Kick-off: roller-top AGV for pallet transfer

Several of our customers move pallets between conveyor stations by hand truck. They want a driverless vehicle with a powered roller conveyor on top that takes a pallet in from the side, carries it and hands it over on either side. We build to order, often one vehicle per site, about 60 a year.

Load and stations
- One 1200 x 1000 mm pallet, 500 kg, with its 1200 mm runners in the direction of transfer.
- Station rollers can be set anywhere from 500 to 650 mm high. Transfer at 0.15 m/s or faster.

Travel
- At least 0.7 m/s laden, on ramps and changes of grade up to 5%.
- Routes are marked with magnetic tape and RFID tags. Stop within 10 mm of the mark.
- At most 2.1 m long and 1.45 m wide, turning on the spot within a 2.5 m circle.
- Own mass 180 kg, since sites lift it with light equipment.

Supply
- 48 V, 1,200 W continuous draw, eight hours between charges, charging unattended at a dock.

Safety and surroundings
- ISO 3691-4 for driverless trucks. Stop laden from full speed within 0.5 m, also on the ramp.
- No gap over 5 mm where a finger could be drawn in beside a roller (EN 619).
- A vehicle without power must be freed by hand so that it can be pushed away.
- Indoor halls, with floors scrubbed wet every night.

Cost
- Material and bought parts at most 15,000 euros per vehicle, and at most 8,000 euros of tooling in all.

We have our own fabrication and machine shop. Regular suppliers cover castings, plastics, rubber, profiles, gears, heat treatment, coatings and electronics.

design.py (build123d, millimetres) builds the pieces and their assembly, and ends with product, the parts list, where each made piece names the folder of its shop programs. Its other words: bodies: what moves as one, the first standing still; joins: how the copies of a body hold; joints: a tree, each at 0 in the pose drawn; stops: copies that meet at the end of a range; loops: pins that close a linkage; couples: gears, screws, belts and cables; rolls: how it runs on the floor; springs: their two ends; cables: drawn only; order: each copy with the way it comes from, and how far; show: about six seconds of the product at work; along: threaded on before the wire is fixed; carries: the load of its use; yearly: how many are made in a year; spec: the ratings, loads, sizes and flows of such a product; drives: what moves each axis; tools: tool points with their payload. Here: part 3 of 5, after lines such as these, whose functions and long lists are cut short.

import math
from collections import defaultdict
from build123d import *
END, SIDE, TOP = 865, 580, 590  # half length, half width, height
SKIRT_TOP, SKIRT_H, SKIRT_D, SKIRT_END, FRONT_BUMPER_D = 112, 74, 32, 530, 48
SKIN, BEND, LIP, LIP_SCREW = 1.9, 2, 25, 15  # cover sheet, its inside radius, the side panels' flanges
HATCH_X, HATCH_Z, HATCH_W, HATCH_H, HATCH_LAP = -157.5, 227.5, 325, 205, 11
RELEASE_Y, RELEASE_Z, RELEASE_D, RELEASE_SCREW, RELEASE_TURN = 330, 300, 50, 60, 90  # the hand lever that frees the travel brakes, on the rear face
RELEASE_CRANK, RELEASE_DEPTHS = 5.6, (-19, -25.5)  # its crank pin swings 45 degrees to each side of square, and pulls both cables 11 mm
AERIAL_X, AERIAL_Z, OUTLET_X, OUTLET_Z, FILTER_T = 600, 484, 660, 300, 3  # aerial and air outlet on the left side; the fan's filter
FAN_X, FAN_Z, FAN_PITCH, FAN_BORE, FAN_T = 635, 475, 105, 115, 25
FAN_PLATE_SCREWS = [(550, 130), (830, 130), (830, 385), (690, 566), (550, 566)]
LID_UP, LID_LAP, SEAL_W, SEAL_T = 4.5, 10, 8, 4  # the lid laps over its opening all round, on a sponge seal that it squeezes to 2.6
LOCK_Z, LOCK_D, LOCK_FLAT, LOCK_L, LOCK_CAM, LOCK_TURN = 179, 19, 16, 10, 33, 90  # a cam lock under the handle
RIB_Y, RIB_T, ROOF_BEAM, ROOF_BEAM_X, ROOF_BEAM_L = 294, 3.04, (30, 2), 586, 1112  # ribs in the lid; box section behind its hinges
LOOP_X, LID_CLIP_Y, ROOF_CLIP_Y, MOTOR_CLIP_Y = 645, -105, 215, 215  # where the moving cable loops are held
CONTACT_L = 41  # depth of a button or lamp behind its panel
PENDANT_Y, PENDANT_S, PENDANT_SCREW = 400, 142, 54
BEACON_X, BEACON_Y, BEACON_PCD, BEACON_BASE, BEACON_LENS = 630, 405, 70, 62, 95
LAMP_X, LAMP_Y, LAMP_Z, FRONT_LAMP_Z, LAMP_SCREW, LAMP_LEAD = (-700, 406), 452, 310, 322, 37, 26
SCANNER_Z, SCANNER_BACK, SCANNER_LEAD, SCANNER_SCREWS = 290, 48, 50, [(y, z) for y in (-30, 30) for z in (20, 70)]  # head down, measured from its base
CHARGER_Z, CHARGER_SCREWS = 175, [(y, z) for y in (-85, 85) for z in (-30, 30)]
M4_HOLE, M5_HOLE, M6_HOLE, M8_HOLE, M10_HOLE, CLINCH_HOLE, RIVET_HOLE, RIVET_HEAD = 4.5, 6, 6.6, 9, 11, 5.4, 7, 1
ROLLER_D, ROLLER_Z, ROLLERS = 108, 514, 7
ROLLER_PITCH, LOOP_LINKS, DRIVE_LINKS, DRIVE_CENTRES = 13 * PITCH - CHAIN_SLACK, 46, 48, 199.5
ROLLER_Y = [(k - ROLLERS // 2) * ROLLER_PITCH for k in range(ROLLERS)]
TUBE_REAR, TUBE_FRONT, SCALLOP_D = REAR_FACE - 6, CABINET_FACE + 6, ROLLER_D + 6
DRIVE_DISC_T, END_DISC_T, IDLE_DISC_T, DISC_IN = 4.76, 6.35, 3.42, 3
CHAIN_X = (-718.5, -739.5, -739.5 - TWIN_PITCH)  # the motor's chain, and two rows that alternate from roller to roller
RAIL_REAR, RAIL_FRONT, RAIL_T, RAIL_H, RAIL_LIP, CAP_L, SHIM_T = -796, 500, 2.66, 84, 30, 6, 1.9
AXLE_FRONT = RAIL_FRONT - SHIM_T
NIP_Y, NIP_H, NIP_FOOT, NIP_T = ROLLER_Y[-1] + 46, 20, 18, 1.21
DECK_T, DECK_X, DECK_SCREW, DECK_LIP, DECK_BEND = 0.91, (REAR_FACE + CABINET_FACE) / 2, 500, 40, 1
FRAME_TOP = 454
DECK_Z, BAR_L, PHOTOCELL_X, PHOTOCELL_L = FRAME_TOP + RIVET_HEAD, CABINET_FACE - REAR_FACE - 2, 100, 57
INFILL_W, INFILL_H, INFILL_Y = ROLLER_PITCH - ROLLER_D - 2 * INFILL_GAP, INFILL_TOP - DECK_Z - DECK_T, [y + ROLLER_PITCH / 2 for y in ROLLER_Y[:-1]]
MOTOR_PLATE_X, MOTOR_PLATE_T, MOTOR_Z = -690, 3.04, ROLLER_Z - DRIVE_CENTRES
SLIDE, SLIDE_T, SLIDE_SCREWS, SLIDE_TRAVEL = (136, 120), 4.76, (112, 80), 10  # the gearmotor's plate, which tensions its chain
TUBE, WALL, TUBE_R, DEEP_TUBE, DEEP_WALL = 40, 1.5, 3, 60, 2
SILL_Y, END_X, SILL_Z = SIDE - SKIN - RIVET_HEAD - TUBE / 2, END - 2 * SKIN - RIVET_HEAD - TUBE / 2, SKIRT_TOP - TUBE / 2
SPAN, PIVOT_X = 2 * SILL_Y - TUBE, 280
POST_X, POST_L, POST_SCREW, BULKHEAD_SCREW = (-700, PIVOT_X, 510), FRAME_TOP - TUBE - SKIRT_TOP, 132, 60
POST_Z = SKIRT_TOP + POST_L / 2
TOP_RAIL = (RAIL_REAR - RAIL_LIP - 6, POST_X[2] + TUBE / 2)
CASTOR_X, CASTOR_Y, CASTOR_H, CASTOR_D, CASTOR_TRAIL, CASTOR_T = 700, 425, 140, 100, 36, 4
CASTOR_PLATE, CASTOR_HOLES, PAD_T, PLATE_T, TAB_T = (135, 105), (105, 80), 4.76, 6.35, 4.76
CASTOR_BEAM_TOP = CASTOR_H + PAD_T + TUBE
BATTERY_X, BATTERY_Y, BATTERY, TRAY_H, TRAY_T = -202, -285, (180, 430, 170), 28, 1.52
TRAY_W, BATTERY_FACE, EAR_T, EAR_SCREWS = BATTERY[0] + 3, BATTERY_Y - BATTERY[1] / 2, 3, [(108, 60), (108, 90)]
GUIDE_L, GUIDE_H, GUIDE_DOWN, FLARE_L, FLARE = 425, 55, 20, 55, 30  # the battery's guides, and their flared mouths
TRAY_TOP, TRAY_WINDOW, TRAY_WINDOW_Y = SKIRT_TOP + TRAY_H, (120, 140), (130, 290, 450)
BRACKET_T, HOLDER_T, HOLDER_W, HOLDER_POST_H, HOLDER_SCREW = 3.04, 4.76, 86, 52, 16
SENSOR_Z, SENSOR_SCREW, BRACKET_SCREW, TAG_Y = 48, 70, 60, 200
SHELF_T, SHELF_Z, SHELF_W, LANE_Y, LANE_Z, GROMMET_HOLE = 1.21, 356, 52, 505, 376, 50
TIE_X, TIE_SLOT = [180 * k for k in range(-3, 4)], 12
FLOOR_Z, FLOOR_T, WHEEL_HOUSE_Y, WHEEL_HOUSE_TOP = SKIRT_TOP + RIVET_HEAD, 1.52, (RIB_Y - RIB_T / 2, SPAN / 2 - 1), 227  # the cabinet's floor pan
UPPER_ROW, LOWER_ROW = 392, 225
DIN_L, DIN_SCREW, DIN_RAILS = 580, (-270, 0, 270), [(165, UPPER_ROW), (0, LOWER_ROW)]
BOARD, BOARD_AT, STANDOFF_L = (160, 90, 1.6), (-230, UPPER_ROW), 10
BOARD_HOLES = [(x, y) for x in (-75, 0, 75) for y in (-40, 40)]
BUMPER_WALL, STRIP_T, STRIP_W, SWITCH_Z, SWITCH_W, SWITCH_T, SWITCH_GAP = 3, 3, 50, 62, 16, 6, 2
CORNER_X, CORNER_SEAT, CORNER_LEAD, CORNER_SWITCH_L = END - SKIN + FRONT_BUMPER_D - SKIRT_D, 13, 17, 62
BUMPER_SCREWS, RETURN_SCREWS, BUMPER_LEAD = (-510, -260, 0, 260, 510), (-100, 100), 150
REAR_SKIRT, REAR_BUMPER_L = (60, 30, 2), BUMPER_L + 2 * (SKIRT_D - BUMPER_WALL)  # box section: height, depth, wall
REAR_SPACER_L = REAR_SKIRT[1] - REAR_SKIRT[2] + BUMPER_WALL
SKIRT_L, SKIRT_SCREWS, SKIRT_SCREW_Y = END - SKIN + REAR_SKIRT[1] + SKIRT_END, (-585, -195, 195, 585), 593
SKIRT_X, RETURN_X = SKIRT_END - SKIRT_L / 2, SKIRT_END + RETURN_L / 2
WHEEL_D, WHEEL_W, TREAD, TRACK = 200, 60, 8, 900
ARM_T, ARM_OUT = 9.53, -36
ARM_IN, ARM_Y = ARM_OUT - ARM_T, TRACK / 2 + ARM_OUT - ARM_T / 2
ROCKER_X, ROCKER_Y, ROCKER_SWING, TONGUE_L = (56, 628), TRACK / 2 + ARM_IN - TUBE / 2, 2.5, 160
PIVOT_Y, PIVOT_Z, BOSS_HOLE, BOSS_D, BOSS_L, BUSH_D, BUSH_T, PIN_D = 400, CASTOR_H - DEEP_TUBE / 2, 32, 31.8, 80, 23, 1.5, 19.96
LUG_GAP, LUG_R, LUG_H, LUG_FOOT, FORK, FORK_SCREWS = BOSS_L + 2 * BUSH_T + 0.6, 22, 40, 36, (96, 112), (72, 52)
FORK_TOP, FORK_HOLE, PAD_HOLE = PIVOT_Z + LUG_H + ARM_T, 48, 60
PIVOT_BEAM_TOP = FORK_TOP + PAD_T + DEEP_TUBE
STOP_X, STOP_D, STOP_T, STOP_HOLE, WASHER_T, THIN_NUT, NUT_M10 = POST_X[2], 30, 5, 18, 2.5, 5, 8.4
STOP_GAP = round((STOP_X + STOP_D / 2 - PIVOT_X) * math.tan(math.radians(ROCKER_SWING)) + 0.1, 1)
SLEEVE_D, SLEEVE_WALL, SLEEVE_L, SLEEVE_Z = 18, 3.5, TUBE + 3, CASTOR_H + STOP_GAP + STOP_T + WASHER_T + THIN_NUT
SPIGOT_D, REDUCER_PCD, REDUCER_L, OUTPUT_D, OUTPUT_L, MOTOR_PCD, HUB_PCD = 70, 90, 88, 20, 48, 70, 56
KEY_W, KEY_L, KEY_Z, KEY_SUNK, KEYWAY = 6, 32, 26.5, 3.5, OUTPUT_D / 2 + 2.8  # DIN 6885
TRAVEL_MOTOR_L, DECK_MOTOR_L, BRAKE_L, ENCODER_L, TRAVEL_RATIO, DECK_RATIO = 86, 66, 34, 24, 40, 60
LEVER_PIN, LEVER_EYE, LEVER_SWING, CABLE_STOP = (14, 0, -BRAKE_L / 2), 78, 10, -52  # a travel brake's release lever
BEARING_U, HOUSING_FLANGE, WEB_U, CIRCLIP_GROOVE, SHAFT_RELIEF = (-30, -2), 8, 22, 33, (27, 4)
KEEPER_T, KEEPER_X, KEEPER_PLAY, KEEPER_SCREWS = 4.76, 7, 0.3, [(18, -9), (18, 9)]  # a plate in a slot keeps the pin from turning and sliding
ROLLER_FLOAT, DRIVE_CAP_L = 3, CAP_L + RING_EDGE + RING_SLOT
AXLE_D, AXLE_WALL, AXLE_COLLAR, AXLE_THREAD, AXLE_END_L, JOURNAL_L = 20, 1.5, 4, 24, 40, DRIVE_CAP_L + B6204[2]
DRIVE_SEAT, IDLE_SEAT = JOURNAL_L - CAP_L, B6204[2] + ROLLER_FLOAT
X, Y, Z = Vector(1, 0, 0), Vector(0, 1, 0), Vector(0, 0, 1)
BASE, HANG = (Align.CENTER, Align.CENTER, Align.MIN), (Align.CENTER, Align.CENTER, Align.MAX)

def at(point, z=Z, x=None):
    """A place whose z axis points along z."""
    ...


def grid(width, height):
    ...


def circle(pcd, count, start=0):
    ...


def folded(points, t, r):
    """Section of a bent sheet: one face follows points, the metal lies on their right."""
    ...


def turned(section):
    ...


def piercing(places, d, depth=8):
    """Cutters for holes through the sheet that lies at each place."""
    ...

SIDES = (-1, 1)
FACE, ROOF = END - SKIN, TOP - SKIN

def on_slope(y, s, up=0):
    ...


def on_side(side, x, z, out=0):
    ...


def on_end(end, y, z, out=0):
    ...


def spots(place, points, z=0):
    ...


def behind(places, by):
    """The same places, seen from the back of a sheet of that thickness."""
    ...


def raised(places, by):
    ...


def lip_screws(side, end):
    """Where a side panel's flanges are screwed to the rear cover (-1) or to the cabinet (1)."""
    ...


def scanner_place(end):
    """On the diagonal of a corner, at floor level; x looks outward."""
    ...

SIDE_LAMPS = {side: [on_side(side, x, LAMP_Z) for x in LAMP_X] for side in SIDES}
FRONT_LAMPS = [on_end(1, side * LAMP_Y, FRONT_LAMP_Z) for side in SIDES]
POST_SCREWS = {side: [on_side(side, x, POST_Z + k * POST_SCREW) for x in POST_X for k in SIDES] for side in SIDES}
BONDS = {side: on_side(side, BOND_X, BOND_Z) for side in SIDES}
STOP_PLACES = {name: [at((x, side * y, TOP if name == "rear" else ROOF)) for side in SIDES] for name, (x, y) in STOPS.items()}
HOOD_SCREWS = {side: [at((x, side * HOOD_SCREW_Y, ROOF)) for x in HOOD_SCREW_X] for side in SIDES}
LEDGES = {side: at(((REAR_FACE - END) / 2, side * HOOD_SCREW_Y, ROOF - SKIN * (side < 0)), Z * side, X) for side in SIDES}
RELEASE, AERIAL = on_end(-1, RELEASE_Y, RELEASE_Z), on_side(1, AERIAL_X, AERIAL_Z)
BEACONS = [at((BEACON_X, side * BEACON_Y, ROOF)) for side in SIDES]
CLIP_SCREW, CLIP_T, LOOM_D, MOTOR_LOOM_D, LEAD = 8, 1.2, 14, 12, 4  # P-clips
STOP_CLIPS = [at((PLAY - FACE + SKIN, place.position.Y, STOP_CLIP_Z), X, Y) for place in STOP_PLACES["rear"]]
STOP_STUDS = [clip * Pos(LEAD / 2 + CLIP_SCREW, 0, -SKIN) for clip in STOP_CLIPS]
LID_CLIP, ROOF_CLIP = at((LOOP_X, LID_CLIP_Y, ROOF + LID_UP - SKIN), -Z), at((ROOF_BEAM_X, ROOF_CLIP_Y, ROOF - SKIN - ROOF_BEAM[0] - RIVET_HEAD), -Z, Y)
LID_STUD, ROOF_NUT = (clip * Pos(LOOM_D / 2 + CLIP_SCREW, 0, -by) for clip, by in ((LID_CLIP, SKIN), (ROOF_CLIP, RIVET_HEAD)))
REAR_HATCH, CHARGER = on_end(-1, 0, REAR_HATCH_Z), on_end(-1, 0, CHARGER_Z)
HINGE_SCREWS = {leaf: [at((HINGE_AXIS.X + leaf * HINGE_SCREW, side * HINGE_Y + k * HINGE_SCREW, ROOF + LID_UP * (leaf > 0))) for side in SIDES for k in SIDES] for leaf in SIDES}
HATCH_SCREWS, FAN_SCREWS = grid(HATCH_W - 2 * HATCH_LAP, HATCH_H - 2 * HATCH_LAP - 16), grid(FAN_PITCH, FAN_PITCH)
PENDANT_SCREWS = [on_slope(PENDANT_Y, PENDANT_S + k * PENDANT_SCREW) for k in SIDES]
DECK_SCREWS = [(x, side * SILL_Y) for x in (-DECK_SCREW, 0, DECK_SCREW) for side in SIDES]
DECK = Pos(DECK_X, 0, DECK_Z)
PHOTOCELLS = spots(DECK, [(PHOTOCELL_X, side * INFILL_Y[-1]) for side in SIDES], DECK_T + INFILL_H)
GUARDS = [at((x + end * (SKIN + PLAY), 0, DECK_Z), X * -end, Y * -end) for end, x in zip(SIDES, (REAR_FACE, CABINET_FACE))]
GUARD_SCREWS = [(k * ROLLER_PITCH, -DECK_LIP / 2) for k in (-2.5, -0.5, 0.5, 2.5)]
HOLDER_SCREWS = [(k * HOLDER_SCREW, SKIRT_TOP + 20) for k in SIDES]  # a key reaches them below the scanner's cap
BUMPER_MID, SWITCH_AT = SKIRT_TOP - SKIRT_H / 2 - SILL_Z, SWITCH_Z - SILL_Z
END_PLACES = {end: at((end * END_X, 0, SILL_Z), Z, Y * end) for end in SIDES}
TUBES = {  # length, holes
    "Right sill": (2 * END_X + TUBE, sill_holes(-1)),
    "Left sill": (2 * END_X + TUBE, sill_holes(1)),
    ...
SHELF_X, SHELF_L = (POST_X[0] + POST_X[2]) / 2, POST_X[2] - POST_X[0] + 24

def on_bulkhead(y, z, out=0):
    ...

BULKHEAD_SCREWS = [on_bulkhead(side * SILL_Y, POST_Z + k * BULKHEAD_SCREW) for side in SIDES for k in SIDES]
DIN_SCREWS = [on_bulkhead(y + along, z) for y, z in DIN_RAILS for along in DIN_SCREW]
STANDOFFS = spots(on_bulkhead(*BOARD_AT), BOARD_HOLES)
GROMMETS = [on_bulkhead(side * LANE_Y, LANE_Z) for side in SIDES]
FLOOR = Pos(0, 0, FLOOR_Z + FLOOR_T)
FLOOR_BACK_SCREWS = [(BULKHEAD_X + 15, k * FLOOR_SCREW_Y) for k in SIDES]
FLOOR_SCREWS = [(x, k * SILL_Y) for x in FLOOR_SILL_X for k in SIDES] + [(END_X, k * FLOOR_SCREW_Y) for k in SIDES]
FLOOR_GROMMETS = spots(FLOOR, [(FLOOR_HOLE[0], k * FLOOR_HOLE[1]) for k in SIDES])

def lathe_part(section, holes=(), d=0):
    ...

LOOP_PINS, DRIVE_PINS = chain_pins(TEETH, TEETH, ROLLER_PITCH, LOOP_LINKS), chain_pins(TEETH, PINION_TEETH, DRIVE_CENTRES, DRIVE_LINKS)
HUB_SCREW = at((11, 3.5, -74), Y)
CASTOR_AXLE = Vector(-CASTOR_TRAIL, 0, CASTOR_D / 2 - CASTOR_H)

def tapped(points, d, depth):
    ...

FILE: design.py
def make_lock_plug():
    with BuildPart() as plug:
        revolve(turned([(0, 2.5), (6.5, 2.5), (6.5, -LOCK_L - 0.2), (0, -LOCK_L - 0.2)]), Axis.Z)
        Box(2.3, 7.8, 16, mode=Mode.SUBTRACT)  # keyway
    return plug.part


def make_lock_cam():
    # With its screw, and drawn locked: it points along x, and is cranked forward to bear behind the cabinet's sill
    root, grip = -LOCK_L - 0.2, -LID_UP - SKIN
    with BuildPart() as cam:
        revolve(turned([(0, root), (8, root), (8, root - 2.5), (4, root - 2.5), (4, root - 5.5), (0, root - 5.5)]), Axis.Z)
        extrude(Plane.XZ * folded([(0, root), (14, root), (18, grip), (LOCK_CAM, grip)], 2.5, 1), amount=8, both=True)
        with BuildSketch(Plane.YZ):  # ramps on its edges and its tip draw the lid onto its seal
            for k in SIDES:
                Polygon(*[(k * 2, grip), (k * 8, grip - 2), (k * 8, grip)][::k], align=None)
        extrude(amount=LOCK_CAM, mode=Mode.SUBTRACT)
        with BuildSketch(Plane.XZ):
            Polygon((LOCK_CAM - 6, grip), (LOCK_CAM, grip - 2), (LOCK_CAM, grip), align=None)
        extrude(amount=8, both=True, mode=Mode.SUBTRACT)
    return cam.part


def make_fan_frame():
    with BuildPart() as frame:
        with BuildSketch():
            RectangleRounded(120, 120, 7)
            Circle(FAN_BORE / 2, mode=Mode.SUBTRACT)
            with Locations(*FAN_SCREWS):
                Circle(2.15, mode=Mode.SUBTRACT)
        extrude(amount=FAN_T)
        with BuildSketch():
            Circle(21)
            for turn in (45, 135):
                Rectangle(FAN_BORE + 2, 6, rotation=turn)
        extrude(amount=3)
        Cylinder(4, 20, align=BASE)
    return frame.part


def make_fan_rotor():
    with BuildPart() as rotor:
        revolve(turned([(4.03, 3.2), (21, 3.2), (21, 23, 2), (0, 23), (0, 20.1), (4.03, 20.1)]), Axis.Z)
        with Locations(*[Rot(0, 0, k * 360 / 7) * Pos(37, 0, 13) * Rot(28, 0, 0) for k in range(7)]):
            Box(34, 30, 1.5)
    return rotor.part


def make_fan_guard():
    with BuildPart() as guard:
        with BuildSketch():
            for r in (56, 46, 36, 26, 16):
                Circle(r + 0.8)
                Circle(r - 0.8, mode=Mode.SUBTRACT)
            for turn in (45, 135):
                Rectangle(FAN_PITCH * 2 ** 0.5, 7, rotation=turn)
            with Locations(*FAN_SCREWS):
                Circle(4.5)
                Circle(M4_HOLE / 2, mode=Mode.SUBTRACT)
        extrude(amount=1.6)
    return guard.part


def make_filter_frame():
    with BuildPart() as frame:
        with BuildSketch():
            RectangleRounded(120, 120, 7)
            with Locations(*FAN_SCREWS):
                Circle(M4_HOLE / 2, mode=Mode.SUBTRACT)
        extrude(amount=FILTER_T)
        Cylinder(60, 12, align=BASE)
        Hole(FAN_BORE / 2)
        with BuildSketch(Plane.XY.offset(12)):  # bars behind the mat
            for turn in (0, 60, 120):
                Rectangle(FAN_BORE + 2, 3, rotation=turn)
        extrude(amount=-2)
    return frame.part


def make_filter_mat():
    with BuildPart() as mat:
        Cylinder(FAN_BORE / 2, 8, align=BASE)
    return mat.part


def make_aerial():
    with BuildPart() as aerial:
        revolve(turned([(0, -12), (6, -12, 0.5), (6, 0), (32, 0), (29, 15), (0, 15)]), Axis.Z)
        fillet(aerial.edges().group_by(Axis.Z)[-1], 5)
    return aerial.part


CONTACT_Y, CONTACT_SCREWS, CONTACT_POST = (-18, 18), [(-60, 0), (60, 0)], 26


def make_charger_base():
    with BuildPart() as base:
        Box(200, 90, 18, align=BASE)
        chamfer(base.edges().group_by(Axis.Z)[-1], 4)
        add(tapped(CHARGER_SCREWS, 4, 10), mode=Mode.SUBTRACT)
        with Locations(*[(0, y, 14) for y in CONTACT_Y]):
            Box(150.4, 24.4, 4, align=BASE, mode=Mode.SUBTRACT)
        with Locations(*[Pos(x, y) * Rot(180, 0, 0) for x, _ in CONTACT_SCREWS for y in CONTACT_Y]):
            CounterBoreHole(M4_HOLE / 2, 4, 8)
        with Locations(*[(0, y) for y in CONTACT_Y]):
            Hole(4.2)
    return base.part


def make_charger_contact():
    with BuildPart() as contact:
        Box(150, 24, 9, align=BASE)
        chamfer(contact.edges().group_by(Axis.Z)[-1], 2)
        Cylinder(4, CONTACT_POST, align=HANG)  # the cable's terminal
        add(tapped(CONTACT_SCREWS, 4, 7.5), mode=Mode.SUBTRACT)
    return contact.part


def make_floor_sensor(depth):
    with BuildPart() as sensor:
        Box(165, 26, depth, align=BASE)
        chamfer(sensor.edges().group_by(Axis.Z)[-1], 2)
        add(tapped([(-SENSOR_SCREW, 0), (SENSOR_SCREW, 0)], 4, 10), mode=Mode.SUBTRACT)
    return sensor.part


def make_photocell():
    with BuildPart() as cell:
        revolve(turned([(0, -PHOTOCELL_L), (9, -PHOTOCELL_L, 1), (9, 6, 1), (0, 6)]), Axis.Z)
        with BuildSketch():
            RegularPolygon(12, 6, major_radius=False)
        extrude(amount=4)
    return cell.part


def make_switch_strip(length):
    with BuildPart() as strip:
        Box(SWITCH_W, length, SWITCH_T, align=BASE)
        chamfer(strip.edges().filter_by(Axis.Y).group_by(Axis.Z)[-1], 2)
    return strip.part


def make_cable_clip(d):  # the cables run along y
    with BuildPart() as clip:
        with BuildSketch(Plane.XZ):
            Rectangle(d / 2 + CLIP_SCREW + 6, 2 * CLIP_T, align=(Align.MIN, Align.MIN))
            with Locations((0, d / 2 + CLIP_T)):
                Circle(d / 2 + CLIP_T)
                Circle(d / 2, mode=Mode.SUBTRACT)
        extrude(amount=6, both=True)
        with Locations((d / 2 + CLIP_SCREW, 0)):
            Hole(2.65)
    return clip.part


def make_cable_tie():  # through a shelf's slot and round its free edge
    width, height = SHELF_W - TIE_SLOT, 2 * (LANE_Z - SHELF_Z) - 4
    with BuildPart() as tie:
        with BuildSketch(Plane.YZ), Locations((-TIE_SLOT - width / 2, height / 2)):
            RectangleRounded(width + 2.6, height + 2.6, 1.3)
            Rectangle(width, height, mode=Mode.SUBTRACT)
        extrude(amount=2.4, both=True)
        with Locations((0, -SHELF_W + 6, height)):
            Box(7.9, 8, 5.6, align=BASE)
    return tie.part


def make_grommet(hole, t):  # the smaller lip goes through the hole
    r, head, lip = hole / 2, hole / 2 + 4, hole * 0.55
    return lathe_part([(r - 3.5, 2.5, 1), (head, 2.5, 1), (head, 0), (r, 0), (r, -t), (lip, -t), (lip, -t - 2.5, 1), (r - 3.5, -t - 2.5, 1)])


# ---------------------------------------------------------------- bought: switchgear on EN 60715 rail 35 x 7.5
MODULES = {  # row, y of each copy, width, height, depth, cooling fins
    "Safety controller": (UPPER_ROW, [-68], 90, 96, 112, 0), "Radio": (UPPER_ROW, [4], 40, 90, 90, 0), "Supply terminals": (UPPER_ROW, [72], 84, 80, 78, 0),
    "Contactor": (UPPER_ROW, [142, 190, 238], 45, 82, 92, 0), "Isolator": (UPPER_ROW, [290], 54, 90, 78, 0),
    "Main relay": (UPPER_ROW, [334], 27, 82, 72, 0), "Precharge unit": (UPPER_ROW, [373], 45, 82, 72, 0), "Sounder": (UPPER_ROW, [425], 36, 84, 62, 0),
    "Signal terminals": (LOWER_ROW, [-248, 248], 84, 80, 78, 0), "Servo drive": (LOWER_ROW, [-112, -42, 28], 64, 110, 100, 5),
    "Brake relay": (LOWER_ROW, [75], 22.5, 100, 112, 0), "Converter": (LOWER_ROW, [126], 70, 110, 110, 6),
}


def make_din_rail():
    with BuildPart() as rail:
        extrude(Plane.YZ * folded([(-17.5, 7.5), (-12.5, 7.5), (-12.5, 1), (12.5, 1), (12.5, 7.5), (17.5, 7.5)], 1, 0.5), amount=DIN_L / 2, both=True)
        add(piercing([Pos(x, 0) for x in DIN_SCREW], M4_HOLE), mode=Mode.SUBTRACT)
    return rail.part


def make_module(name):
    width, height, depth, fins = MODULES[name][2:]
    with BuildPart() as module:
        with Locations((0, 0, 2)):
            Box(width, height, depth - 22, align=BASE)
            Box(width, height - 36, depth - 2, align=BASE)
        with Locations((0, 0, 6.5)):  # the foot that snaps over the rail
            Box(width, 35, 1, align=BASE, mode=Mode.SUBTRACT)
            Box(width, 33.8, 6.5, align=HANG, mode=Mode.SUBTRACT)
        with Locations((0, 0, depth - 20)), GridLocations(9, height - 18, int(width // 9), 2):  # terminal screws
            Cylinder(2.5, 8, mode=Mode.SUBTRACT)
        if fins:
            with Locations((0, 0, depth)), GridLocations(10, 0, fins, 1):
                Box(5, height, 24, mode=Mode.SUBTRACT)
    return module.part


# ---------------------------------------------------------------- bought: fasteners
SCREWS = {  # standard, thread, length, head across, head high, key; all that have no lock nut are set with medium thread locker
    "Screw M3x6": ("ISO7380", 3, 6, 5.7, 1.65, 2), **{f"Screw M4x{n}": ("ISO7380", 4, n, 7.6, 2.2, 2.5) for n in (6, 8, 10, 12, 40)},
    **{f"Screw M5x{n}": ("ISO7380", 5, n, 9.5, 2.75, 3) for n in (8, 10, 12, 16, 20, 50)}, **{f"Cap screw M4x{n}": ("ISO4762", 4, n, 7, 4, 3) for n in (12, 16)},
    **{f"Cap screw M6x{n}": ("ISO4762", 6, n, 10, 6, 5) for n in (12, 16, 25, 35)}, **{f"Cap screw M10x{n}": ("ISO4762", 10, n, 16, 10, 8) for n in (20, 25, 30)},
    "Cap screw M8x16": ("ISO4762", 8, 16, 13, 8, 6), "Set screw M5x10": ("ISO4026", 5, 10, 0, 0, 2.5), "Guide bolt": ("ISO4017", 10, 160, 16, 6.4, 0),
}


def make_screw(name):
    standard, d, length, head, high, key = SCREWS[name]
    crown = {"ISO7380": [(head / 2, 0), (head / 2, 0.2 * high), (0.4 * head, 0.7 * high), (0.24 * head, high)], "ISO4762": [(head / 2, 0), (head / 2, high, 0.1 * d)]}
    with BuildPart() as screw:
        revolve(turned([(0, -length), (d / 2, -length, 0.1 * d), (d / 2, 0), *crown.get(standard, []), (0, high if standard in crown else 0)]), Axis.Z)
        with BuildSketch(Plane.XY.offset(high)):
            RegularPolygon((key or head) / 2, 6, major_radius=False)
        extrude(amount=-0.6 * (high or d) if key else -high, mode=Mode.SUBTRACT if key else Mode.ADD)
    return screw.part


def make_nut(d, across, high, collar=0):
    with BuildPart() as nut:
        with BuildSketch():
            RegularPolygon(across / 2, 6, major_radius=False)
        extrude(amount=high)
        if collar:
            Cylinder(0.46 * across, high + collar, align=BASE)
        Hole(d / 2)
    return nut.part


def make_rivet_nut():  # setting folds its neck to a collar behind the wall, and draws the thread 3 mm nearer; drawn unset
    return lathe_part([(2.8, RIVET_HEAD), (5, RIVET_HEAD), (5, 0), (3.47, 0), (3.47, -12, 0.4), (2.5, -12), (2.5, -6.5), (2.8, -6.5)])


def make_stud():
    return lathe_part([(0, 0), (2.5, 0), (2.5, 12, 0.6), (0, 12)])


def make_clinch_nut():
    return lathe_part([(2, 2), (3.95, 2), (3.95, 0), (CLINCH_HOLE / 2, 0), (CLINCH_HOLE / 2, -0.9), (2, -0.9)])


# ---------------------------------------------------------------- putting it together
PLACES, BODIES, JOINS, ORDER, JOINTS, LOOPS, COUPLES, STOPS_MET, SPRINGS, DRIVES = defaultdict(list), defaultdict(list, frame=[]), [], [], [], [], [], [], [], []


def xyz(v):
    return [round(c, 4) + 0 for c in Vector(v)]


def axis_of(place):
    return place.z_axis.direction


def copy(piece, place, body="frame"):
    PLACES[piece].append(place)
    BODIES[body].append(name := f"{piece}-{len(PLACES[piece])}")
    return name


def put(steps, names, way, travel):
    steps.append({"put": names, "from": xyz(way), "travel": travel} if steps else {"put": names})


def fit(steps, piece, places, way=1, travel=80, body="frame", to=(), how="weld"):
    """Adds copies, each coming from way (1 or -1: along its own z), and joins them to those named."""
    names, batches = [], defaultdict(list)
    for place in places if isinstance(places, list) else [places]:
        names.append(copy(piece, place, body))
        batches[tuple(xyz(axis_of(place) * way if isinstance(way, int) else way))].append(names[-1])
        JOINS.extend([names[-1], other, how] for other in to)
    for direction, batch in batches.items():
        put(steps, batch, direction, travel)
    return names


def screw(steps, size, places, body="frame"):
    return fit(steps, size, places, 1, SCREWS[size][2] + 4, body)


def rivet_nuts(places, host, steps=ORDER):
    fit(steps, "Rivet nut", places, 1, 16, to=[host], how="crimp")


def weld_on(piece, place, way, to, nuts):
    """A bracket takes its weld nuts first, and is then welded to the frame."""
    group = []
    name, = fit(group, piece, place, to=to)
    fit(group, "Weld nut M6", nuts, 1, 20, to=[name])
    mount(ORDER, name.lower(), group, way, 350)
    return name


def clinch_nuts(steps, places, host, body="frame", t=SKIN):
    fit(steps, "Clinch nut", behind(places, t), 1, 10, body, [host], "press")


def cable_clip(steps, d, place):
    fit(steps, f"Cable clip {d}", place, 1, 25)
    screw(steps, "Screw M5x16", place * Pos(d / 2 + CLIP_SCREW, 0, 2 * CLIP_T))


def stud_clip(steps, d, clip, stud, host, body="frame"):
    fit(steps, "Clinch stud", stud, -1, 20, body, [host], "press")
    fit(steps, f"Cable clip {d}", clip, 1, 15, body)
    fit(steps, "Lock nut M5", stud * Pos(0, 0, SKIN + 2 * CLIP_T), 1, 15, body)


def mount(steps, name, group, way, travel=0):
    """Builds a group aside, then brings it in straight, or along a path."""
    ORDER.append({"group": name, "steps": group})
    if isinstance(way, list):
        steps.append({"put": ["@" + name], "path": [xyz(leg) for leg in way]})
    else:
        put(steps, ["@" + name], way, travel)


def hinge(name, on, place, axis, **more):
    JOINTS.append({"name": name, "type": "hinge", "on": on, "moves": name, "at": xyz(place), "axis": xyz(axis), **more})


def bearing(steps, size, place, way, inner, outer):
    """inner, outer: the body of each ring."""
    rings = [copy(f"Bearing {size} inner ring", place, inner), copy(f"Bearing {size} outer ring", place, outer)]
    put(steps, rings, axis_of(place) * way, 60)
    return rings


TUBE_PLACES = {}


def weld_tube(piece, place, way, to):
    name, = fit(ORDER, piece, place, way, 600, to=to)
    TUBE_PLACES[name] = place
    return name


def across(x, z):
    return at((x, 0, z), Z, Y)


def upright(x, side, z):
    return at((x, side * SILL_Y, z), X, Z)


def facing(side, x, y, z):
    """Level, with its own y toward that side."""
    return Pos(x, side * y, z) * Rot(0, 0, 90 - 90 * side)


# The frame, TIG welded in a fixture
sills = {-1: weld_tube("Right sill", Pos(0, -SILL_Y, SILL_Z), Z, [])}
members = [weld_tube(piece, END_PLACES[end], Y, [sills[-1]]) for end, piece in zip(SIDES, ("Rear member", "Front member"))]
sills[1] = weld_tube("Left sill", Pos(0, SILL_Y, SILL_Z), Y, members)
for side in SIDES:
    fit(ORDER, "Skirt tab", [facing(side, SKIRT_X + x, SKIRT_SCREW_Y, SKIRT_TOP - SKIN - TAB_T) for x in SKIRT_SCREWS], Y * side, to=[sills[side]])

tray, = fit(ORDER, "Battery tray", Pos(BATTERY_X, 0, TRAY_TOP), Z, to=sills.values())
fit(ORDER, "Battery clip", Pos(BATTERY_X, BATTERY_Y + BATTERY[1] / 2 + 28.5, TRAY_TOP), Z, to=[tray])
guides = [fit(ORDER, "Battery guide", at((BATTERY_X + k * TRAY_W / 2, BATTERY_FACE - 15, TRAY_TOP - GUIDE_DOWN + GUIDE_H / 2), Z * k, X * k), X * k, to=[tray]) for k in SIDES]
BATTERY_LUG = at((BATTERY_X, BATTERY_FACE, TRAY_TOP), -Y)
fit(ORDER, "Battery lug", BATTERY_LUG, X, to=guides[1])
posts = [[weld_tube("Front post" if x == POST_X[2] else "Post", upright(x, side, POST_Z), Z, [sills[side]]) for side in SIDES] for x in POST_X]
castor_beam = weld_tube("Castor beam", across(-CASTOR_X, CASTOR_BEAM_TOP - TUBE / 2), Z, posts[0])
pivot_beam = weld_tube("Pivot beam", across(PIVOT_X, PIVOT_BEAM_TOP - DEEP_TUBE / 2), Z, posts[1])
stop_beam = weld_tube("Stop beam", across(STOP_X, SLEEVE_Z + SLEEVE_L / 2), Z, posts[2])
fit(ORDER, "Castor pad", [Pos(-CASTOR_X, side * CASTOR_Y, CASTOR_H) for side in SIDES], -Z, 200, to=[castor_beam])
fit(ORDER, "Pivot pad", [Pos(PIVOT_X, side * PIVOT_Y, FORK_TOP) for side in SIDES], -Z, 200, to=[pivot_beam])
fit(ORDER, "Beam sleeve", [Pos(STOP_X, side * ROCKER_Y, SLEEVE_Z) for side in SIDES], Z, to=[stop_beam])
for end in SIDES:
    corner = scanner_place(end)
    weld_on("Scanner post", corner, Z, [sills[end], members[end > 0]], [corner * at((-HOLDER_T - BRACKET_T, y, z), -X) for y, z in HOLDER_SCREWS])
MOTOR_PLATE = at((MOTOR_PLATE_X, 0, MOTOR_Z), -X, -Y)
motor_plate = weld_on("Motor plate", MOTOR_PLATE, Z, [castor_beam], behind(spots(MOTOR_PLATE, grid(*SLIDE_SCREWS)), MOTOR_PLATE_T))
top_rails = [weld_tube("Top rail", Pos(sum(TOP_RAIL) / 2, side * SILL_Y, FRAME_TOP - TUBE / 2), Z, [row[k] for row in posts]) for k, side in enumerate(SIDES)]
rear_rail = fit(ORDER, "Roller rail", Pos(RAIL_REAR, 0, FRAME_TOP) * Rot(0, 0, 180), Z, to=[*top_rails, motor_plate])
fit(ORDER, "Stop shield", [Pos(RAIL_REAR, place.position.Y, FRAME_TOP + RAIL_H) for place in STOP_PLACES["rear"]], Z, to=rear_rail)
fit(ORDER, "Roller rail", Pos(RAIL_FRONT, 0, FRAME_TOP), Z, to=top_rails)
for name, place in TUBE_PLACES.items():
    holes = [place * hole for hole in TUBES[name.rpartition("-")[0]][1]]
    if "ost" in name:  # a post's lower inner hole stays open, as a vent
        holes = [hole for hole in holes if hole.position.Z > POST_Z - POST_SCREW + 1 or abs(hole.position.Y) > SILL_Y]
    rivet_nuts(holes, name)
WHEELS = []


def castor(steps, name, seat, body, pad, screws):
    parts = [copy("Castor plate", seat, body), copy("Castor fork", seat, name), copy("Castor wheel", seat * at(CASTOR_AXLE, Y), name + " wheel")]
    put(steps, parts, -Z, 150)
    screw(steps, screws, behind(spots(seat, grid(*CASTOR_HOLES)), CASTOR_T), body)
    fit(steps, "Lock nut M10", spots(seat, grid(*CASTOR_HOLES), pad), 1, 25, body)
    hinge(name, body, seat.position, Z)
    hinge(name + " wheel", name, seat.position + CASTOR_AXLE, Y)
    WHEELS.append([name + " wheel", parts[2]])


for side, name in ((-1, "right"), (1, "left")):
    castor(ORDER, f"rear {name} castor", Pos(-CASTOR_X, side * CASTOR_Y, CASTOR_H), "frame", PAD_T, "Cap screw M10x25")

# Tape sensors and tag reader
FLOOR_BRACKETS = [at((end * (END_X - TUBE / 2 - RIVET_HEAD), y, SILL_Z), X * -end, Y * -end) for end, y in ((-1, 0), (1, 0), (1, TAG_Y))]
for k, (place, piece) in enumerate(zip(FLOOR_BRACKETS, ("Tape sensor", "Tape sensor", "Tag reader"))):
    group, low = [], place * Pos(0, SENSOR_Z - SILL_Z)
    foot = low * Pos(0, 0, BRACKET_T) if piece == "Tag reader" else behind([low], 0)[0]  # the reader stands clear of the frame's steel
    fit(group, "Sensor bracket", place)
    fit(group, piece, foot)
    screw(group, "Screw M4x12", behind(spots(foot, [(-SENSOR_SCREW, 0), (SENSOR_SCREW, 0)]), BRACKET_T))
    mount(ORDER, f"floor sensor {k + 1}", group, -Z, 120)
    screw(ORDER, "Screw M5x16", spots(place, [(-BRACKET_SCREW, 0), (BRACKET_SCREW, 0)], BRACKET_T))

SOCKETS, BRAKES = {}, {}


def gearmotor(kind, name, place, turn, length, ratio, body, output_body):
    """Servo motor, planetary reducer and key, with the reducer's flange at place and its key turned by turn."""
    group, rotor_body, motor, shaft = [], name + " rotor", place * Pos(0, 0, -REDUCER_L), place * Rot(0, 0, turn)
    gears = [copy(f"{kind} reducer housing", place, body), copy(f"{kind} reducer input", place, rotor_body), copy(f"{kind} reducer output", shaft, output_body)]
    put(group, gears, Z, 0)
    parts = [copy(f"{kind} motor housing", motor, body), copy(f"{kind} motor stator", motor, body), copy(f"{kind} motor rotor", motor, rotor_body),
             copy(f"{kind} motor brake", motor * Pos(0, 0, -length), body), copy(f"{kind} motor encoder", motor * Pos(0, 0, -length - BRAKE_L), body)]
    if kind == "Travel":
        brake, lever = motor * Pos(0, 0, -length), name + " brake lever"
        parts.append(copy("Travel brake lever", brake, lever))
        hinge(lever, body, (brake * Pos(LEVER_PIN)).position, brake.y_axis.direction, range=[0, LEVER_SWING])
        STOPS_MET.append({"joint": lever, "at": LEVER_SWING, "between": [parts[5], parts[3]]})
        BRAKES[name] = brake
    put(group, parts, -axis_of(place), 60)
    screw(group, "Cap screw M4x16", behind(spots(motor, circle(MOTOR_PCD, 4, 45)), 7), body)
    fit(group, "Cap screw M4x12", place * HUB_SCREW, 1, 45, rotor_body)
    JOINS.append([parts[2], gears[1], "clamp"])
    fit(group, "Key", shaft * at((OUTPUT_D / 2 - KEY_SUNK, 0, KEY_Z), X, Z), 1, 20, output_body, gears[2:], "press")
    hinge(rotor_body, body, place.position, Y if kind == "Travel" else X)
    COUPLES.append({"follows": rotor_body, "drive": output_body, "ratio": ratio, "between": gears[1:], "unit": True})
    SOCKETS[name] = [(motor * Pos(0, y, z)).position for y, z in ((38, 1 - length - BRAKE_L - ENCODER_L / 2), (38, -length - BRAKE_L / 2), (42, 20 - length))]  # encoder, brake, power
    return group, parts[1:3]


# Rockers. Rocker and fork are each TIG welded and reamed in line on the bench; the whole unit is then lifted in and screwed to its pad
for side, name in ((-1, "right"), (1, "left")):
    arm, wheel, out = name + " arm", name + " wheel", Y * side
    axle, pivot = at((0, side * TRACK / 2, WHEEL_D / 2), out, X * -side), at((PIVOT_X, side * PIVOT_Y, PIVOT_Z), out, Z)
    hinge(arm, "frame", pivot.position, Y, range=[-ROCKER_SWING, ROCKER_SWING])
    hinge(wheel, arm, axle.position, Y)
    guide, fork_top = Pos(STOP_X, side * ROCKER_Y, 0), Pos(PIVOT_X, side * PIVOT_Y, FORK_TOP)
    bolt = screw(ORDER, "Guide bolt", raised([guide], SLEEVE_Z + SLEEVE_L))
    fit(ORDER, "Thin nut M10", raised([guide], SLEEVE_Z - THIN_NUT), -1, 150)
    fit(ORDER, "Large washer", raised([guide], SLEEVE_Z - THIN_NUT - WASHER_T), -1, 150)
    upper, = fit(ORDER, "Stop pad", raised([guide], CASTOR_H + STOP_GAP), -1, 150, to=bolt, how="press")

    unit, fork, hub, rim = [], [], [], []
    beam = fit(unit, "Rocker beam", Pos(PIVOT_X, side * ROCKER_Y, PIVOT_Z), body=arm)
    fit(unit, "Rocker cap", at((ROCKER_X[0], side * ROCKER_Y, PIVOT_Z), -X), 1, 40, arm, beam)
    fit(unit, "Swing arm", at((0, side * ARM_Y, WHEEL_D / 2), -Y), out, 40, arm, beam)
    boss = fit(unit, "Pivot boss", pivot, 1, 100, arm, beam)
    fit(unit, "Rocker pad", at((CASTOR_X, side * CASTOR_Y, CASTOR_H + ARM_T / 2), Z * side), Z, 40, arm, beam)
    fit(unit, "Bush", [pivot * Pos(0, 0, BOSS_L / 2), *behind([pivot], BOSS_L / 2)], 1, 30, arm, boss, "press")
    fit(fork, "Pivot lug", [pivot * Pos(0, 0, k * (LUG_GAP + PLATE_T) / 2) for k in SIDES], -Z, to=fit(fork, "Fork plate", fork_top * Pos(0, 0, -ARM_T)))
    mount(unit, name + " fork", fork, Z, 80)
    head = behind([pivot], LUG_GAP / 2 + PLATE_T)[0]
    fit(unit, "Pivot pin", head, 1, 120)
    unit.append({"put": [copy("Pin keeper", head)], "path": [[0, 0, 3.5], xyz(-out * 30)]})
    screw(unit, "Screw M5x10", spots(head, KEEPER_SCREWS, KEEPER_T))
    castor(unit, f"front {name} castor", Pos(CASTOR_X, side * CASTOR_Y, CASTOR_H), arm, ARM_T, "Cap screw M10x30")

    motor_group, windings = gearmotor("Travel", name, axle * Pos(0, 0, ARM_IN), 0, TRAVEL_MOTOR_L, TRAVEL_RATIO, arm, wheel)
    mount(unit, name + " gearmotor", motor_group, -out, 80)
    shaft = fit(hub, "Wheel shaft", axle, body=wheel)  # each bearing is pressed on by its inner ring
    outboard, _ = bearing(hub, 6007, axle * Pos(0, 0, BEARING_U[1]), -1, wheel, arm)
    fit(hub, "Bearing spacer", axle, -1, 50, wheel)
    fit(hub, "Bearing housing", axle, -1, 80, arm)
    inboard, _ = bearing(hub, 6007, axle * Pos(0, 0, BEARING_U[0]), -1, wheel, arm)
    JOINS.extend([inner, *shaft, "press"] for inner in (outboard, inboard))
    fit(hub, "Circlip 35", axle * Pos(0, 0, BEARING_U[0] - 1.5), -1, 20, wheel, shaft, "snap")
    mount(unit, name + " hub", hub, out, 80)
    screw(unit, "Cap screw M6x25", spots(axle, circle(REDUCER_PCD, 4, 45), ARM_OUT + HOUSING_FLANGE), arm)
    core, = fit(rim, "Wheel", axle, body=wheel)
    rim.append({"put": [tyre := copy("Tyre", axle, wheel)], "in_place": "poured"})  # injected round the wheel in its mould
    JOINS.append([tyre, core, "overmould"])
    mount(unit, name + " rim", rim, out, 80)
    screw(unit, "Cap screw M6x16", spots(axle, circle(HUB_PCD, 6), WHEEL_W / 2), wheel)
    mount(ORDER, name + " drive", unit, -Z, 250)

    screw(ORDER, "Cap screw M8x16", spots(fork_top, grid(*FORK_SCREWS), PAD_T))
    low = CASTOR_H - DEEP_TUBE - STOP_GAP - STOP_T
    lower, = fit(ORDER, "Stop pad", raised([guide], low), -1, 40, to=bolt, how="press")
    fit(ORDER, "Large washer", raised([guide], low - WASHER_T), -1, 40)
    fit(ORDER, "Lock nut M10", behind(raised([guide], low), WASHER_T), 1, 40)
    STOPS_MET += [{"joint": arm, "at": ROCKER_SWING, "between": [*beam, lower]}, {"joint": arm, "at": -ROCKER_SWING, "between": [*beam, upper]}]
    DRIVES.append({"joint": wheel, "by": windings, "rated": 46, "peak": 100, "speed": 450, "brake": True})  # the peak is the reducer's
    WHEELS.append([wheel, tyre])

# Deck drive
DRIVE_CHAIN = at((CHAIN_X[0], 0, ROLLER_Z), -X, -Z)
seated = min((pin - X * DRIVE_CENTRES for pin in DRIVE_PINS), key=lambda pin: -pin.X)
PINION = DRIVE_CHAIN * Pos(DRIVE_CENTRES, 0) * Rot(0, 0, math.degrees(math.atan2(seated.Y, seated.X)))
group, windings = gearmotor("Deck", "deck", MOTOR_PLATE, (MOTOR_PLATE.inverse() * PINION).orientation.Z, DECK_MOTOR_L, DECK_RATIO, "frame", "deck drive")
fit(group, "Motor slide", MOTOR_PLATE)
screw(group, "Cap screw M6x12", spots(MOTOR_PLATE, circle(REDUCER_PCD, 4, 45), SLIDE_T))
pinion, = fit(group, "Pinion", PINION, 1, 50, "deck drive")
screw(group, "Set screw M5x10", PINION * at((0, OUTPUT_D / 2 + 10, -11), Y), "deck drive")
mount(ORDER, "deck gearmotor", group, -X, 260)
fit(ORDER, "Washer M6", spots(MOTOR_PLATE, grid(*SLIDE_SCREWS), SLIDE_T), 1, 20)
screw(ORDER, "Cap screw M6x16", spots(MOTOR_PLATE, grid(*SLIDE_SCREWS), SLIDE_T + 1.6))
hinge("deck drive", "frame", PINION.position, X)
DRIVES.append({"joint": "deck drive", "by": windings, "rated": 30, "peak": 60, "speed": 300, "brake": True})  # the drive limits the peak to what the pinion's key bears

# Cable shelves, bulkhead, floor pan and switchgear
MOTOR_CLIPS = {side: at((PIVOT_X, side * MOTOR_CLIP_Y, PIVOT_BEAM_TOP + RIVET_HEAD), Z, Y * side) for side in SIDES}
RELEASE_CLIP = at((-CASTOR_X, RELEASE_Y - RELEASE_CRANK, CASTOR_BEAM_TOP + RIVET_HEAD), Z, Y)
cable_clip(ORDER, MOTOR_LOOM_D, RELEASE_CLIP)
for side in SIDES:
    place = facing(side, SHELF_X, SPAN / 2 - RIVET_HEAD, SHELF_Z)
    ledge, = fit(ORDER, "Cable shelf", place, Y * -side, 100)
    screw(ORDER, "Screw M5x16", [at((x, side * (SPAN / 2 - RIVET_HEAD - SHELF_T), POST_Z + POST_SCREW), Y * -side) for x in POST_X])
    ORDER.append({"put": (ties := [copy("Cable tie", place * Pos(x, 0)) for x in TIE_X]), "in_place": "tied"})
    JOINS.extend([tie, ledge, "tie"] for tie in ties)
    cable_clip(ORDER, MOTOR_LOOM_D, MOTOR_CLIPS[side])
group = []
bulkhead, = fit(group, "Bulkhead", Pos())
clinch_nuts(group, DIN_SCREWS + spots(FLOOR, FLOOR_BACK_SCREWS, -FLOOR_T), bulkhead)
pan = fit(group, "Floor pan", Pos(), X, 40)
screw(group, "Screw M4x6", spots(FLOOR, FLOOR_BACK_SCREWS))
fit(group, "Floor grommet", FLOOR_GROMMETS, 1, 20, to=pan, how="snap")
fit(group, "Standoff", raised(STANDOFFS, -SKIN), -1, 20, to=[bulkhead], how="press")
din_rails = fit(group, "DIN rail", [on_bulkhead(y, z) for y, z in DIN_RAILS])
screw(group, "Screw M4x6", raised(DIN_SCREWS, 1))
for name, (row, ys, *_) in MODULES.items():
    for y in ys:
        fit(group, name, on_bulkhead(y, row), 1, 30, to=[din_rails[row == LOWER_ROW]], how="snap")
BOARD_PLACE = on_bulkhead(*BOARD_AT, STANDOFF_L - SKIN)
fit(group, "Controller board", BOARD_PLACE)
screw(group, "Screw M3x6", spots(BOARD_PLACE, BOARD_HOLES, BOARD[2]))
fit(group, "Grommet", GROMMETS, 1, 20, to=[bulkhead], how="snap")
mount(ORDER, "bulkhead", group, [X * 5, Z * 500])
screw(ORDER, "Screw M5x16", BULKHEAD_SCREWS + spots(FLOOR, FLOOR_SCREWS))

# Deck plate with its bars, spot welded, and the rollers and their axles, TIG welded; a roller's head is welded and bored before it goes into the tube
group = []
deck, = fit(group, "Deck plate", DECK)
fit(group, "Infill bar", spots(DECK, [(0, y) for y in INFILL_Y[1:-1]], DECK_T), to=[deck])
fit(group, "Photocell bar", spots(DECK, [(0, side * INFILL_Y[-1]) for side in SIDES], DECK_T), to=[deck])
fit(group, "Nip bar", [DECK * facing(side, 0, NIP_Y, DECK_T) for side in SIDES], to=[deck])
for piece, guard in zip(("Chain guard", "Front guard"), GUARDS):
    comb = []
    clinch_nuts(comb, spots(guard, GUARD_SCREWS), *fit(comb, piece, guard))
    mount(group, piece.lower(), comb, -axis_of(guard), 30)
    screw(group, "Screw M4x6", spots(guard, GUARD_SCREWS, DECK_T))
fit(group, "Photocell", PHOTOCELLS)
fit(group, "Photocell nut", raised(PHOTOCELLS, -DECK_T - 4), -1)
mount(ORDER, "deck plate", group, Z, 200)
screw(ORDER, "Screw M5x16", spots(DECK, DECK_SCREWS, DECK_T))
sprockets, roller_tubes, axle_tubes, middle = [], [], [], ROLLERS // 2
for k, y in enumerate(ROLLER_Y):
    body, group = f"roller {k + 1}", []
    along = lambda x, way: at((x, y, ROLLER_Z), X * way)
    outermost = k in (0, ROLLERS - 1)
    roller_tubes += fit(group, "End roller tube" if outermost else "Roller tube", along(TUBE_REAR, 1), body=body)
    hubs = {}
    for end, kind, tube_end, face in ((-1, "Drive", TUBE_REAR, RAIL_REAR), (1, "Idle", TUBE_FRONT, AXLE_FRONT)):
        head = []
        hubs[end] = fit(head, f"{kind} hub", along(face - end * CAP_L, end), body=body)
        sunk = DISC_IN + (END_DISC_T - DRIVE_DISC_T) * (end < 0 and not outermost)
        disc, = fit(head, f"End {kind.lower()} disc" if outermost else f"{kind} disc", along(tube_end - end * sunk, -end), X * end, 120, body, hubs[end])
        if end < 0:
            if k == middle:
                first = DRIVE_PINS[0]
                driven, = fit(head, "Driven sprocket", DRIVE_CHAIN * Rot(0, 0, math.degrees(math.atan2(first.Y, first.X))), 1, 100, body, hubs[end])
            sprockets += fit(head, "Roller sprocket", along(sum(CHAIN_X[1:]) / 2, -1), 1, 100, body, hubs[end])
        mount(group, f"{body} {kind.lower()} end", head, X * end, 60)
        JOINS.append([disc, roller_tubes[k], "weld"])
    axle = []
    axle_tubes += fit(axle, "Axle tube", along(RAIL_REAR + JOURNAL_L + AXLE_COLLAR, 1))
    fit(axle, "Axle end", [along(RAIL_REAR, 1), along(AXLE_FRONT, -1)], -1, 30, to=axle_tubes[-1:])
    mount(group, body + " axle", axle, X, RAIL_FRONT - RAIL_REAR + 20)
    for end, face, seat in ((-1, RAIL_REAR, DRIVE_SEAT), (1, AXLE_FRONT, IDLE_SEAT)):
        _, outer = bearing(group, 6204, along(face - end * (CAP_L + seat), end), 1, "frame", body)
        JOINS.append([outer, *hubs[end], "press"])
    fit(group, "Circlip 47", along(RAIL_REAR + DRIVE_CAP_L, -1), 1, 30, body, hubs[-1], "snap")
    fit(group, "Drive cap", along(RAIL_REAR, 1), -1, 30)
    fit(group, "Dust cap", along(AXLE_FRONT, -1), -1, 30)
    mount(ORDER, body, group, Z, 200)
    fit(ORDER, "Axle shim", along(AXLE_FRONT, 1), Z, 60)
    screw(ORDER, "Cap screw M10x20", [along(RAIL_REAR - RAIL_T, -1), along(RAIL_FRONT + RAIL_T, 1)])
    hinge(body, "frame", (DECK_X, y, ROLLER_Z), X)
ORDER.append({"put": [chain := copy("Drive chain", DRIVE_CHAIN)], "in_place": "opened"})
COUPLES.append({"follows": f"roller {middle + 1}", "drive": "deck drive", "between": [driven, pinion], "belt": chain})
for k in sorted(range(ROLLERS - 1), key=lambda k: abs(k + 0.5 - middle)):
    row, (inner, outer) = k % 2, (k, k + 1) if k >= middle else (k + 1, k)
    ORDER.append({"put": [chain := copy("Roller chain", at((CHAIN_X[1 + row], ROLLER_Y[k], ROLLER_Z), -X))], "in_place": "opened"})
    COUPLES.append({"follows": f"roller {outer + 1}", "drive": f"roller {inner + 1}", "between": [sprockets[outer], sprockets[inner]], "belt": chain})


def control(steps, piece, place, body="frame"):
    """A 22 mm operator from the front, and its nut, or its fixing ring with the contact block, from behind."""
    put(steps, [copy(part, place, body) for part in (("Stop button body", "Stop button head") if piece == "stop" else (piece,))], axis_of(place), 30)
    fit(steps, "Stop contact block" if piece == "stop" else "Lamp nut" if "lamp" in piece else "Contact block", behind([place], SKIN), 1, CONTACT_L + 5, body)


def lamps(steps, piece, places):
    fit(steps, piece, places)
    screw(steps, "Screw M4x10", behind([hole for place in places for hole in spots(place, [(-LAMP_SCREW, 0), (LAMP_SCREW, 0)])], SKIN))


# Rear cover, cabinet and scanners
group = []
cover, = fit(group, "Rear cover", Pos())
clinch_nuts(group, lip_screws(-1, -1) + lip_screws(1, -1) + spots(REAR_HATCH, HATCH_SCREWS) + spots(RELEASE, grid(RELEASE_SCREW, RELEASE_SCREW)), cover)
put(group, release := [copy("Release housing", RELEASE), copy("Release handle", RELEASE, "brake release")], -X, 60)
screw(group, "Screw M4x10", spots(RELEASE, grid(RELEASE_SCREW, RELEASE_SCREW), 4))
hinge("brake release", "frame", RELEASE.position, -X, range=[0, RELEASE_TURN], holds_by=release)
STOPS_MET += [{"joint": "brake release", "at": angle, "between": release[::-1]} for angle in (0, RELEASE_TURN)]
COUPLES += [{"follows": name + " brake lever", "drive": "brake release", "ratio": LEVER_SWING / RELEASE_TURN, "cable": True} for name in BRAKES]
plate = []
fit(plate, "Charging plate", CHARGER)
for y in CONTACT_Y:
    fit(plate, "Charging contact", CHARGER * Pos(0, y, 14))
    screw(plate, "Cap screw M4x12", behind(spots(CHARGER * Pos(0, y, 8), CONTACT_SCREWS), 0))
mount(group, "charging plate", plate, -X, 40)
screw(group, "Screw M4x10", behind(spots(CHARGER, CHARGER_SCREWS), SKIN))
mount(ORDER, "rear cover", group, Z, 600)

group = []
cabinet, = fit(group, "Cabinet", Pos())
cabinet_sill, = fit(group, "Cabinet sill", on_end(1, 0, SILL_Z), to=[cabinet])
beam, = fit(group, "Roof beam", Pos(ROOF_BEAM_X, 0, ROOF - SKIN - ROOF_BEAM[0] / 2), -Z, to=[cabinet])  # stitch welded
clinch_nuts(group, lip_screws(-1, 1) + lip_screws(1, 1) + HINGE_SCREWS[-1], cabinet)
rivet_nuts([ROOF_NUT], beam, group)
cable_clip(group, LOOM_D, ROOF_CLIP)
for place, colour in zip(BEACONS, ("Amber", "Red")):
    put(group, [copy(f"{colour} beacon base", place), copy(f"{colour} beacon lens", place * Pos(0, 0, BEACON_BASE))], Z, 40)
    screw(group, "Screw M4x10", behind(spots(place, circle(BEACON_PCD, 3)), SKIN))
for place in STOP_PLACES["front"]:
    control(group, "stop", place)
lamps(group, "Marker lamp", FRONT_LAMPS)
fit(group, "Pendant", on_slope(PENDANT_Y, PENDANT_S))
screw(group, "Screw M4x10", behind(PENDANT_SCREWS, SKIN))
mount(ORDER, "cabinet", group, Z, 600)

for end, name in ((-1, "rear"), (1, "front")):
    group, corner = [], scanner_place(end)
    scanner = corner * Pos(0, 0, SCANNER_Z) * Rot(180, 0, 0)
    fit(group, f"{name.capitalize()} scanner holder", corner)
    put(group, [copy("Scanner body", scanner), copy("Scanner window", scanner * Pos(58, 0, 95)), copy("Scanner cap", scanner * Pos(0, 0, 140))], corner.x_axis.direction, 80)
    screw(group, "Screw M5x12", [scanner * at((-HOLDER_T, y, z), -X) for y, z in SCANNER_SCREWS])
    mount(ORDER, name + " scanner", group, corner.x_axis.direction, 200)
    screw(ORDER, "Cap screw M6x16", [corner * at((0, y, z), X) for y, z in HOLDER_SCREWS])

# Side panels, chain hood, skirts and bumpers
HATCH, FAN = on_side(-1, HATCH_X, HATCH_Z), on_side(-1, FAN_X, FAN_Z)
FAN_PLATE_PLACES = [on_side(-1, x, z) for x, z in FAN_PLATE_SCREWS]
for side, piece in ((-1, "Right panel"), (1, "Left panel")):
    group = []
    panel, = fit(group, piece, Pos())
    clinch_nuts(group, HOOD_SCREWS[side], *fit(group, "Hood ledge", LEDGES[side], Y * -side, 60, to=[panel]))
    if side < 0:
        clinch_nuts(group, spots(HATCH, HATCH_SCREWS) + FAN_PLATE_PLACES, panel)
    else:
        fit(group, "Aerial", AERIAL)
        fit(group, "Aerial nut", behind([AERIAL], SKIN), 1, 20)
    lamps(group, "Docking head", SIDE_LAMPS[side])
    screw(group, "Screw M4x10", [BONDS[side]])
    fit(group, "Lock nut M4", behind([BONDS[side]], SKIN), 1, 15)
    mount(ORDER, piece.lower(), group, Y * side, 150)
    screw(ORDER, "Screw M5x16", POST_SCREWS[side])
    screw(ORDER, "Screw M4x8", raised(lip_screws(side, -1) + lip_screws(side, 1), SKIN))
    fit(ORDER, "Skirt", facing(side, SKIRT_X, SIDE - SKIN, SKIRT_TOP), Y * side)
    screw(ORDER, "Screw M5x8", [Pos(SKIRT_X + x, side * SKIRT_SCREW_Y, SKIRT_TOP) for x in SKIRT_SCREWS])

group = []
hood, = fit(group, "Chain hood", Pos())
for clip, stud in zip(STOP_CLIPS, STOP_STUDS):
    stud_clip(group, LEAD, clip, stud, hood)
for place in STOP_PLACES["rear"]:
    control(group, "stop", place)
mount(ORDER, "chain hood", group, Z, 150)
screw(ORDER, "Screw M4x8", raised(HOOD_SCREWS[-1] + HOOD_SCREWS[1], SKIN))

TAIL = at((-FACE, 0, SILL_Z), -X, Z)
group = []
fit(group, "Lead bush", TAIL * Pos(SWITCH_AT, BUMPER_LEAD), 1, 35, to=fit(group, "Rear skirt", TAIL), how="glue")
mount(ORDER, "rear skirt", group, -X, 80)
BUMPERS = [("Rear bumper", "Rear", TAIL * Pos(0, 0, REAR_SKIRT[1]), BUMPER_SCREWS), ("Front bumper", "End", at((FACE, 0, SILL_Z), X, Z), BUMPER_SCREWS),
           *[("Side bumper", "Side", at((RETURN_X, side * (SIDE - SKIN), SILL_Z), Y * side, Z), RETURN_SCREWS) for side in SIDES]]
CORNERS = [Pos(CORNER_X, side * (SIDE - SKIN), SKIRT_TOP - SKIRT_H) * Rot(0, 0, 45 * side - 45) for side in SIDES]
bumpers = []
for k, (piece, kind, place, holes) in enumerate(BUMPERS):
    group, core = [], []
    bumpers += fit(group, piece, place)
    strip = fit(core, f"{kind} strip", place * Pos(0, 0, BUMPER_WALL))
    fit(core, f"{kind} switch strip", place * Pos(SWITCH_AT, 0, BUMPER_WALL + STRIP_T), to=strip, how="glue")
    mount(group, f"switch strip {k + 1}", core, place.y_axis.direction, 1250)
    fit(group, "Bumper spacer" if k else "Rear spacer", spots(place, [(0, y) for y in holes], 0 if k else BUMPER_WALL - REAR_SPACER_L), -1, 15)
    mount(ORDER, f"bumper {k + 1}", group, axis_of(place), 100)
    fit(ORDER, "Screw M5x20" if k else "Screw M5x50", spots(place, [(0, y) for y in holes], BUMPER_WALL + STRIP_T), 1, 90)

for side in SIDES:
    fit(ORDER, "Bumper cap", BUMPERS[0][2] * Pos(0, side * (REAR_BUMPER_L + BUMPER_WALL) / 2) * Rot(90, 0, 0), Y * side, to=bumpers[:1], how="glue")
    group, place = [], CORNERS[side > 0]
    corner = fit(group, "Bumper corner", place, to=[bumpers[1], bumpers[2 + (side > 0)]], how="glue")
    fit(group, "Corner switch", place * Rot(0, 0, 45) * at((CORNER_SEAT, 0, SKIRT_H / 2 - 2), X), -Z, to=corner, how="glue")
    mount(ORDER, f"bumper corner {1 + (side > 0)}", group, Vector(1, side, 0).normalized(), 80)

# Battery, hatches and fan
fit(ORDER, "Battery", Pos(BATTERY_X, BATTERY_Y, TRAY_TOP), -Y, 600)
screw(ORDER, "Cap screw M6x12", spots(BATTERY_LUG, EAR_SCREWS, EAR_T))
for piece, place in (("Hatch", HATCH), ("Rear hatch", REAR_HATCH)):
    fit(ORDER, piece, place)
    screw(ORDER, "Screw M4x8", spots(place, HATCH_SCREWS, SKIN))
group, fan = [], behind([FAN], 0)[0]
fit(group, "Fan plate", FAN)
put(group, fan_parts := [copy("Fan frame", fan), copy("Fan rotor", fan, "fan")], Y, 40)
fit(group, "Fan guard", FAN * Pos(0, 0, SKIN))
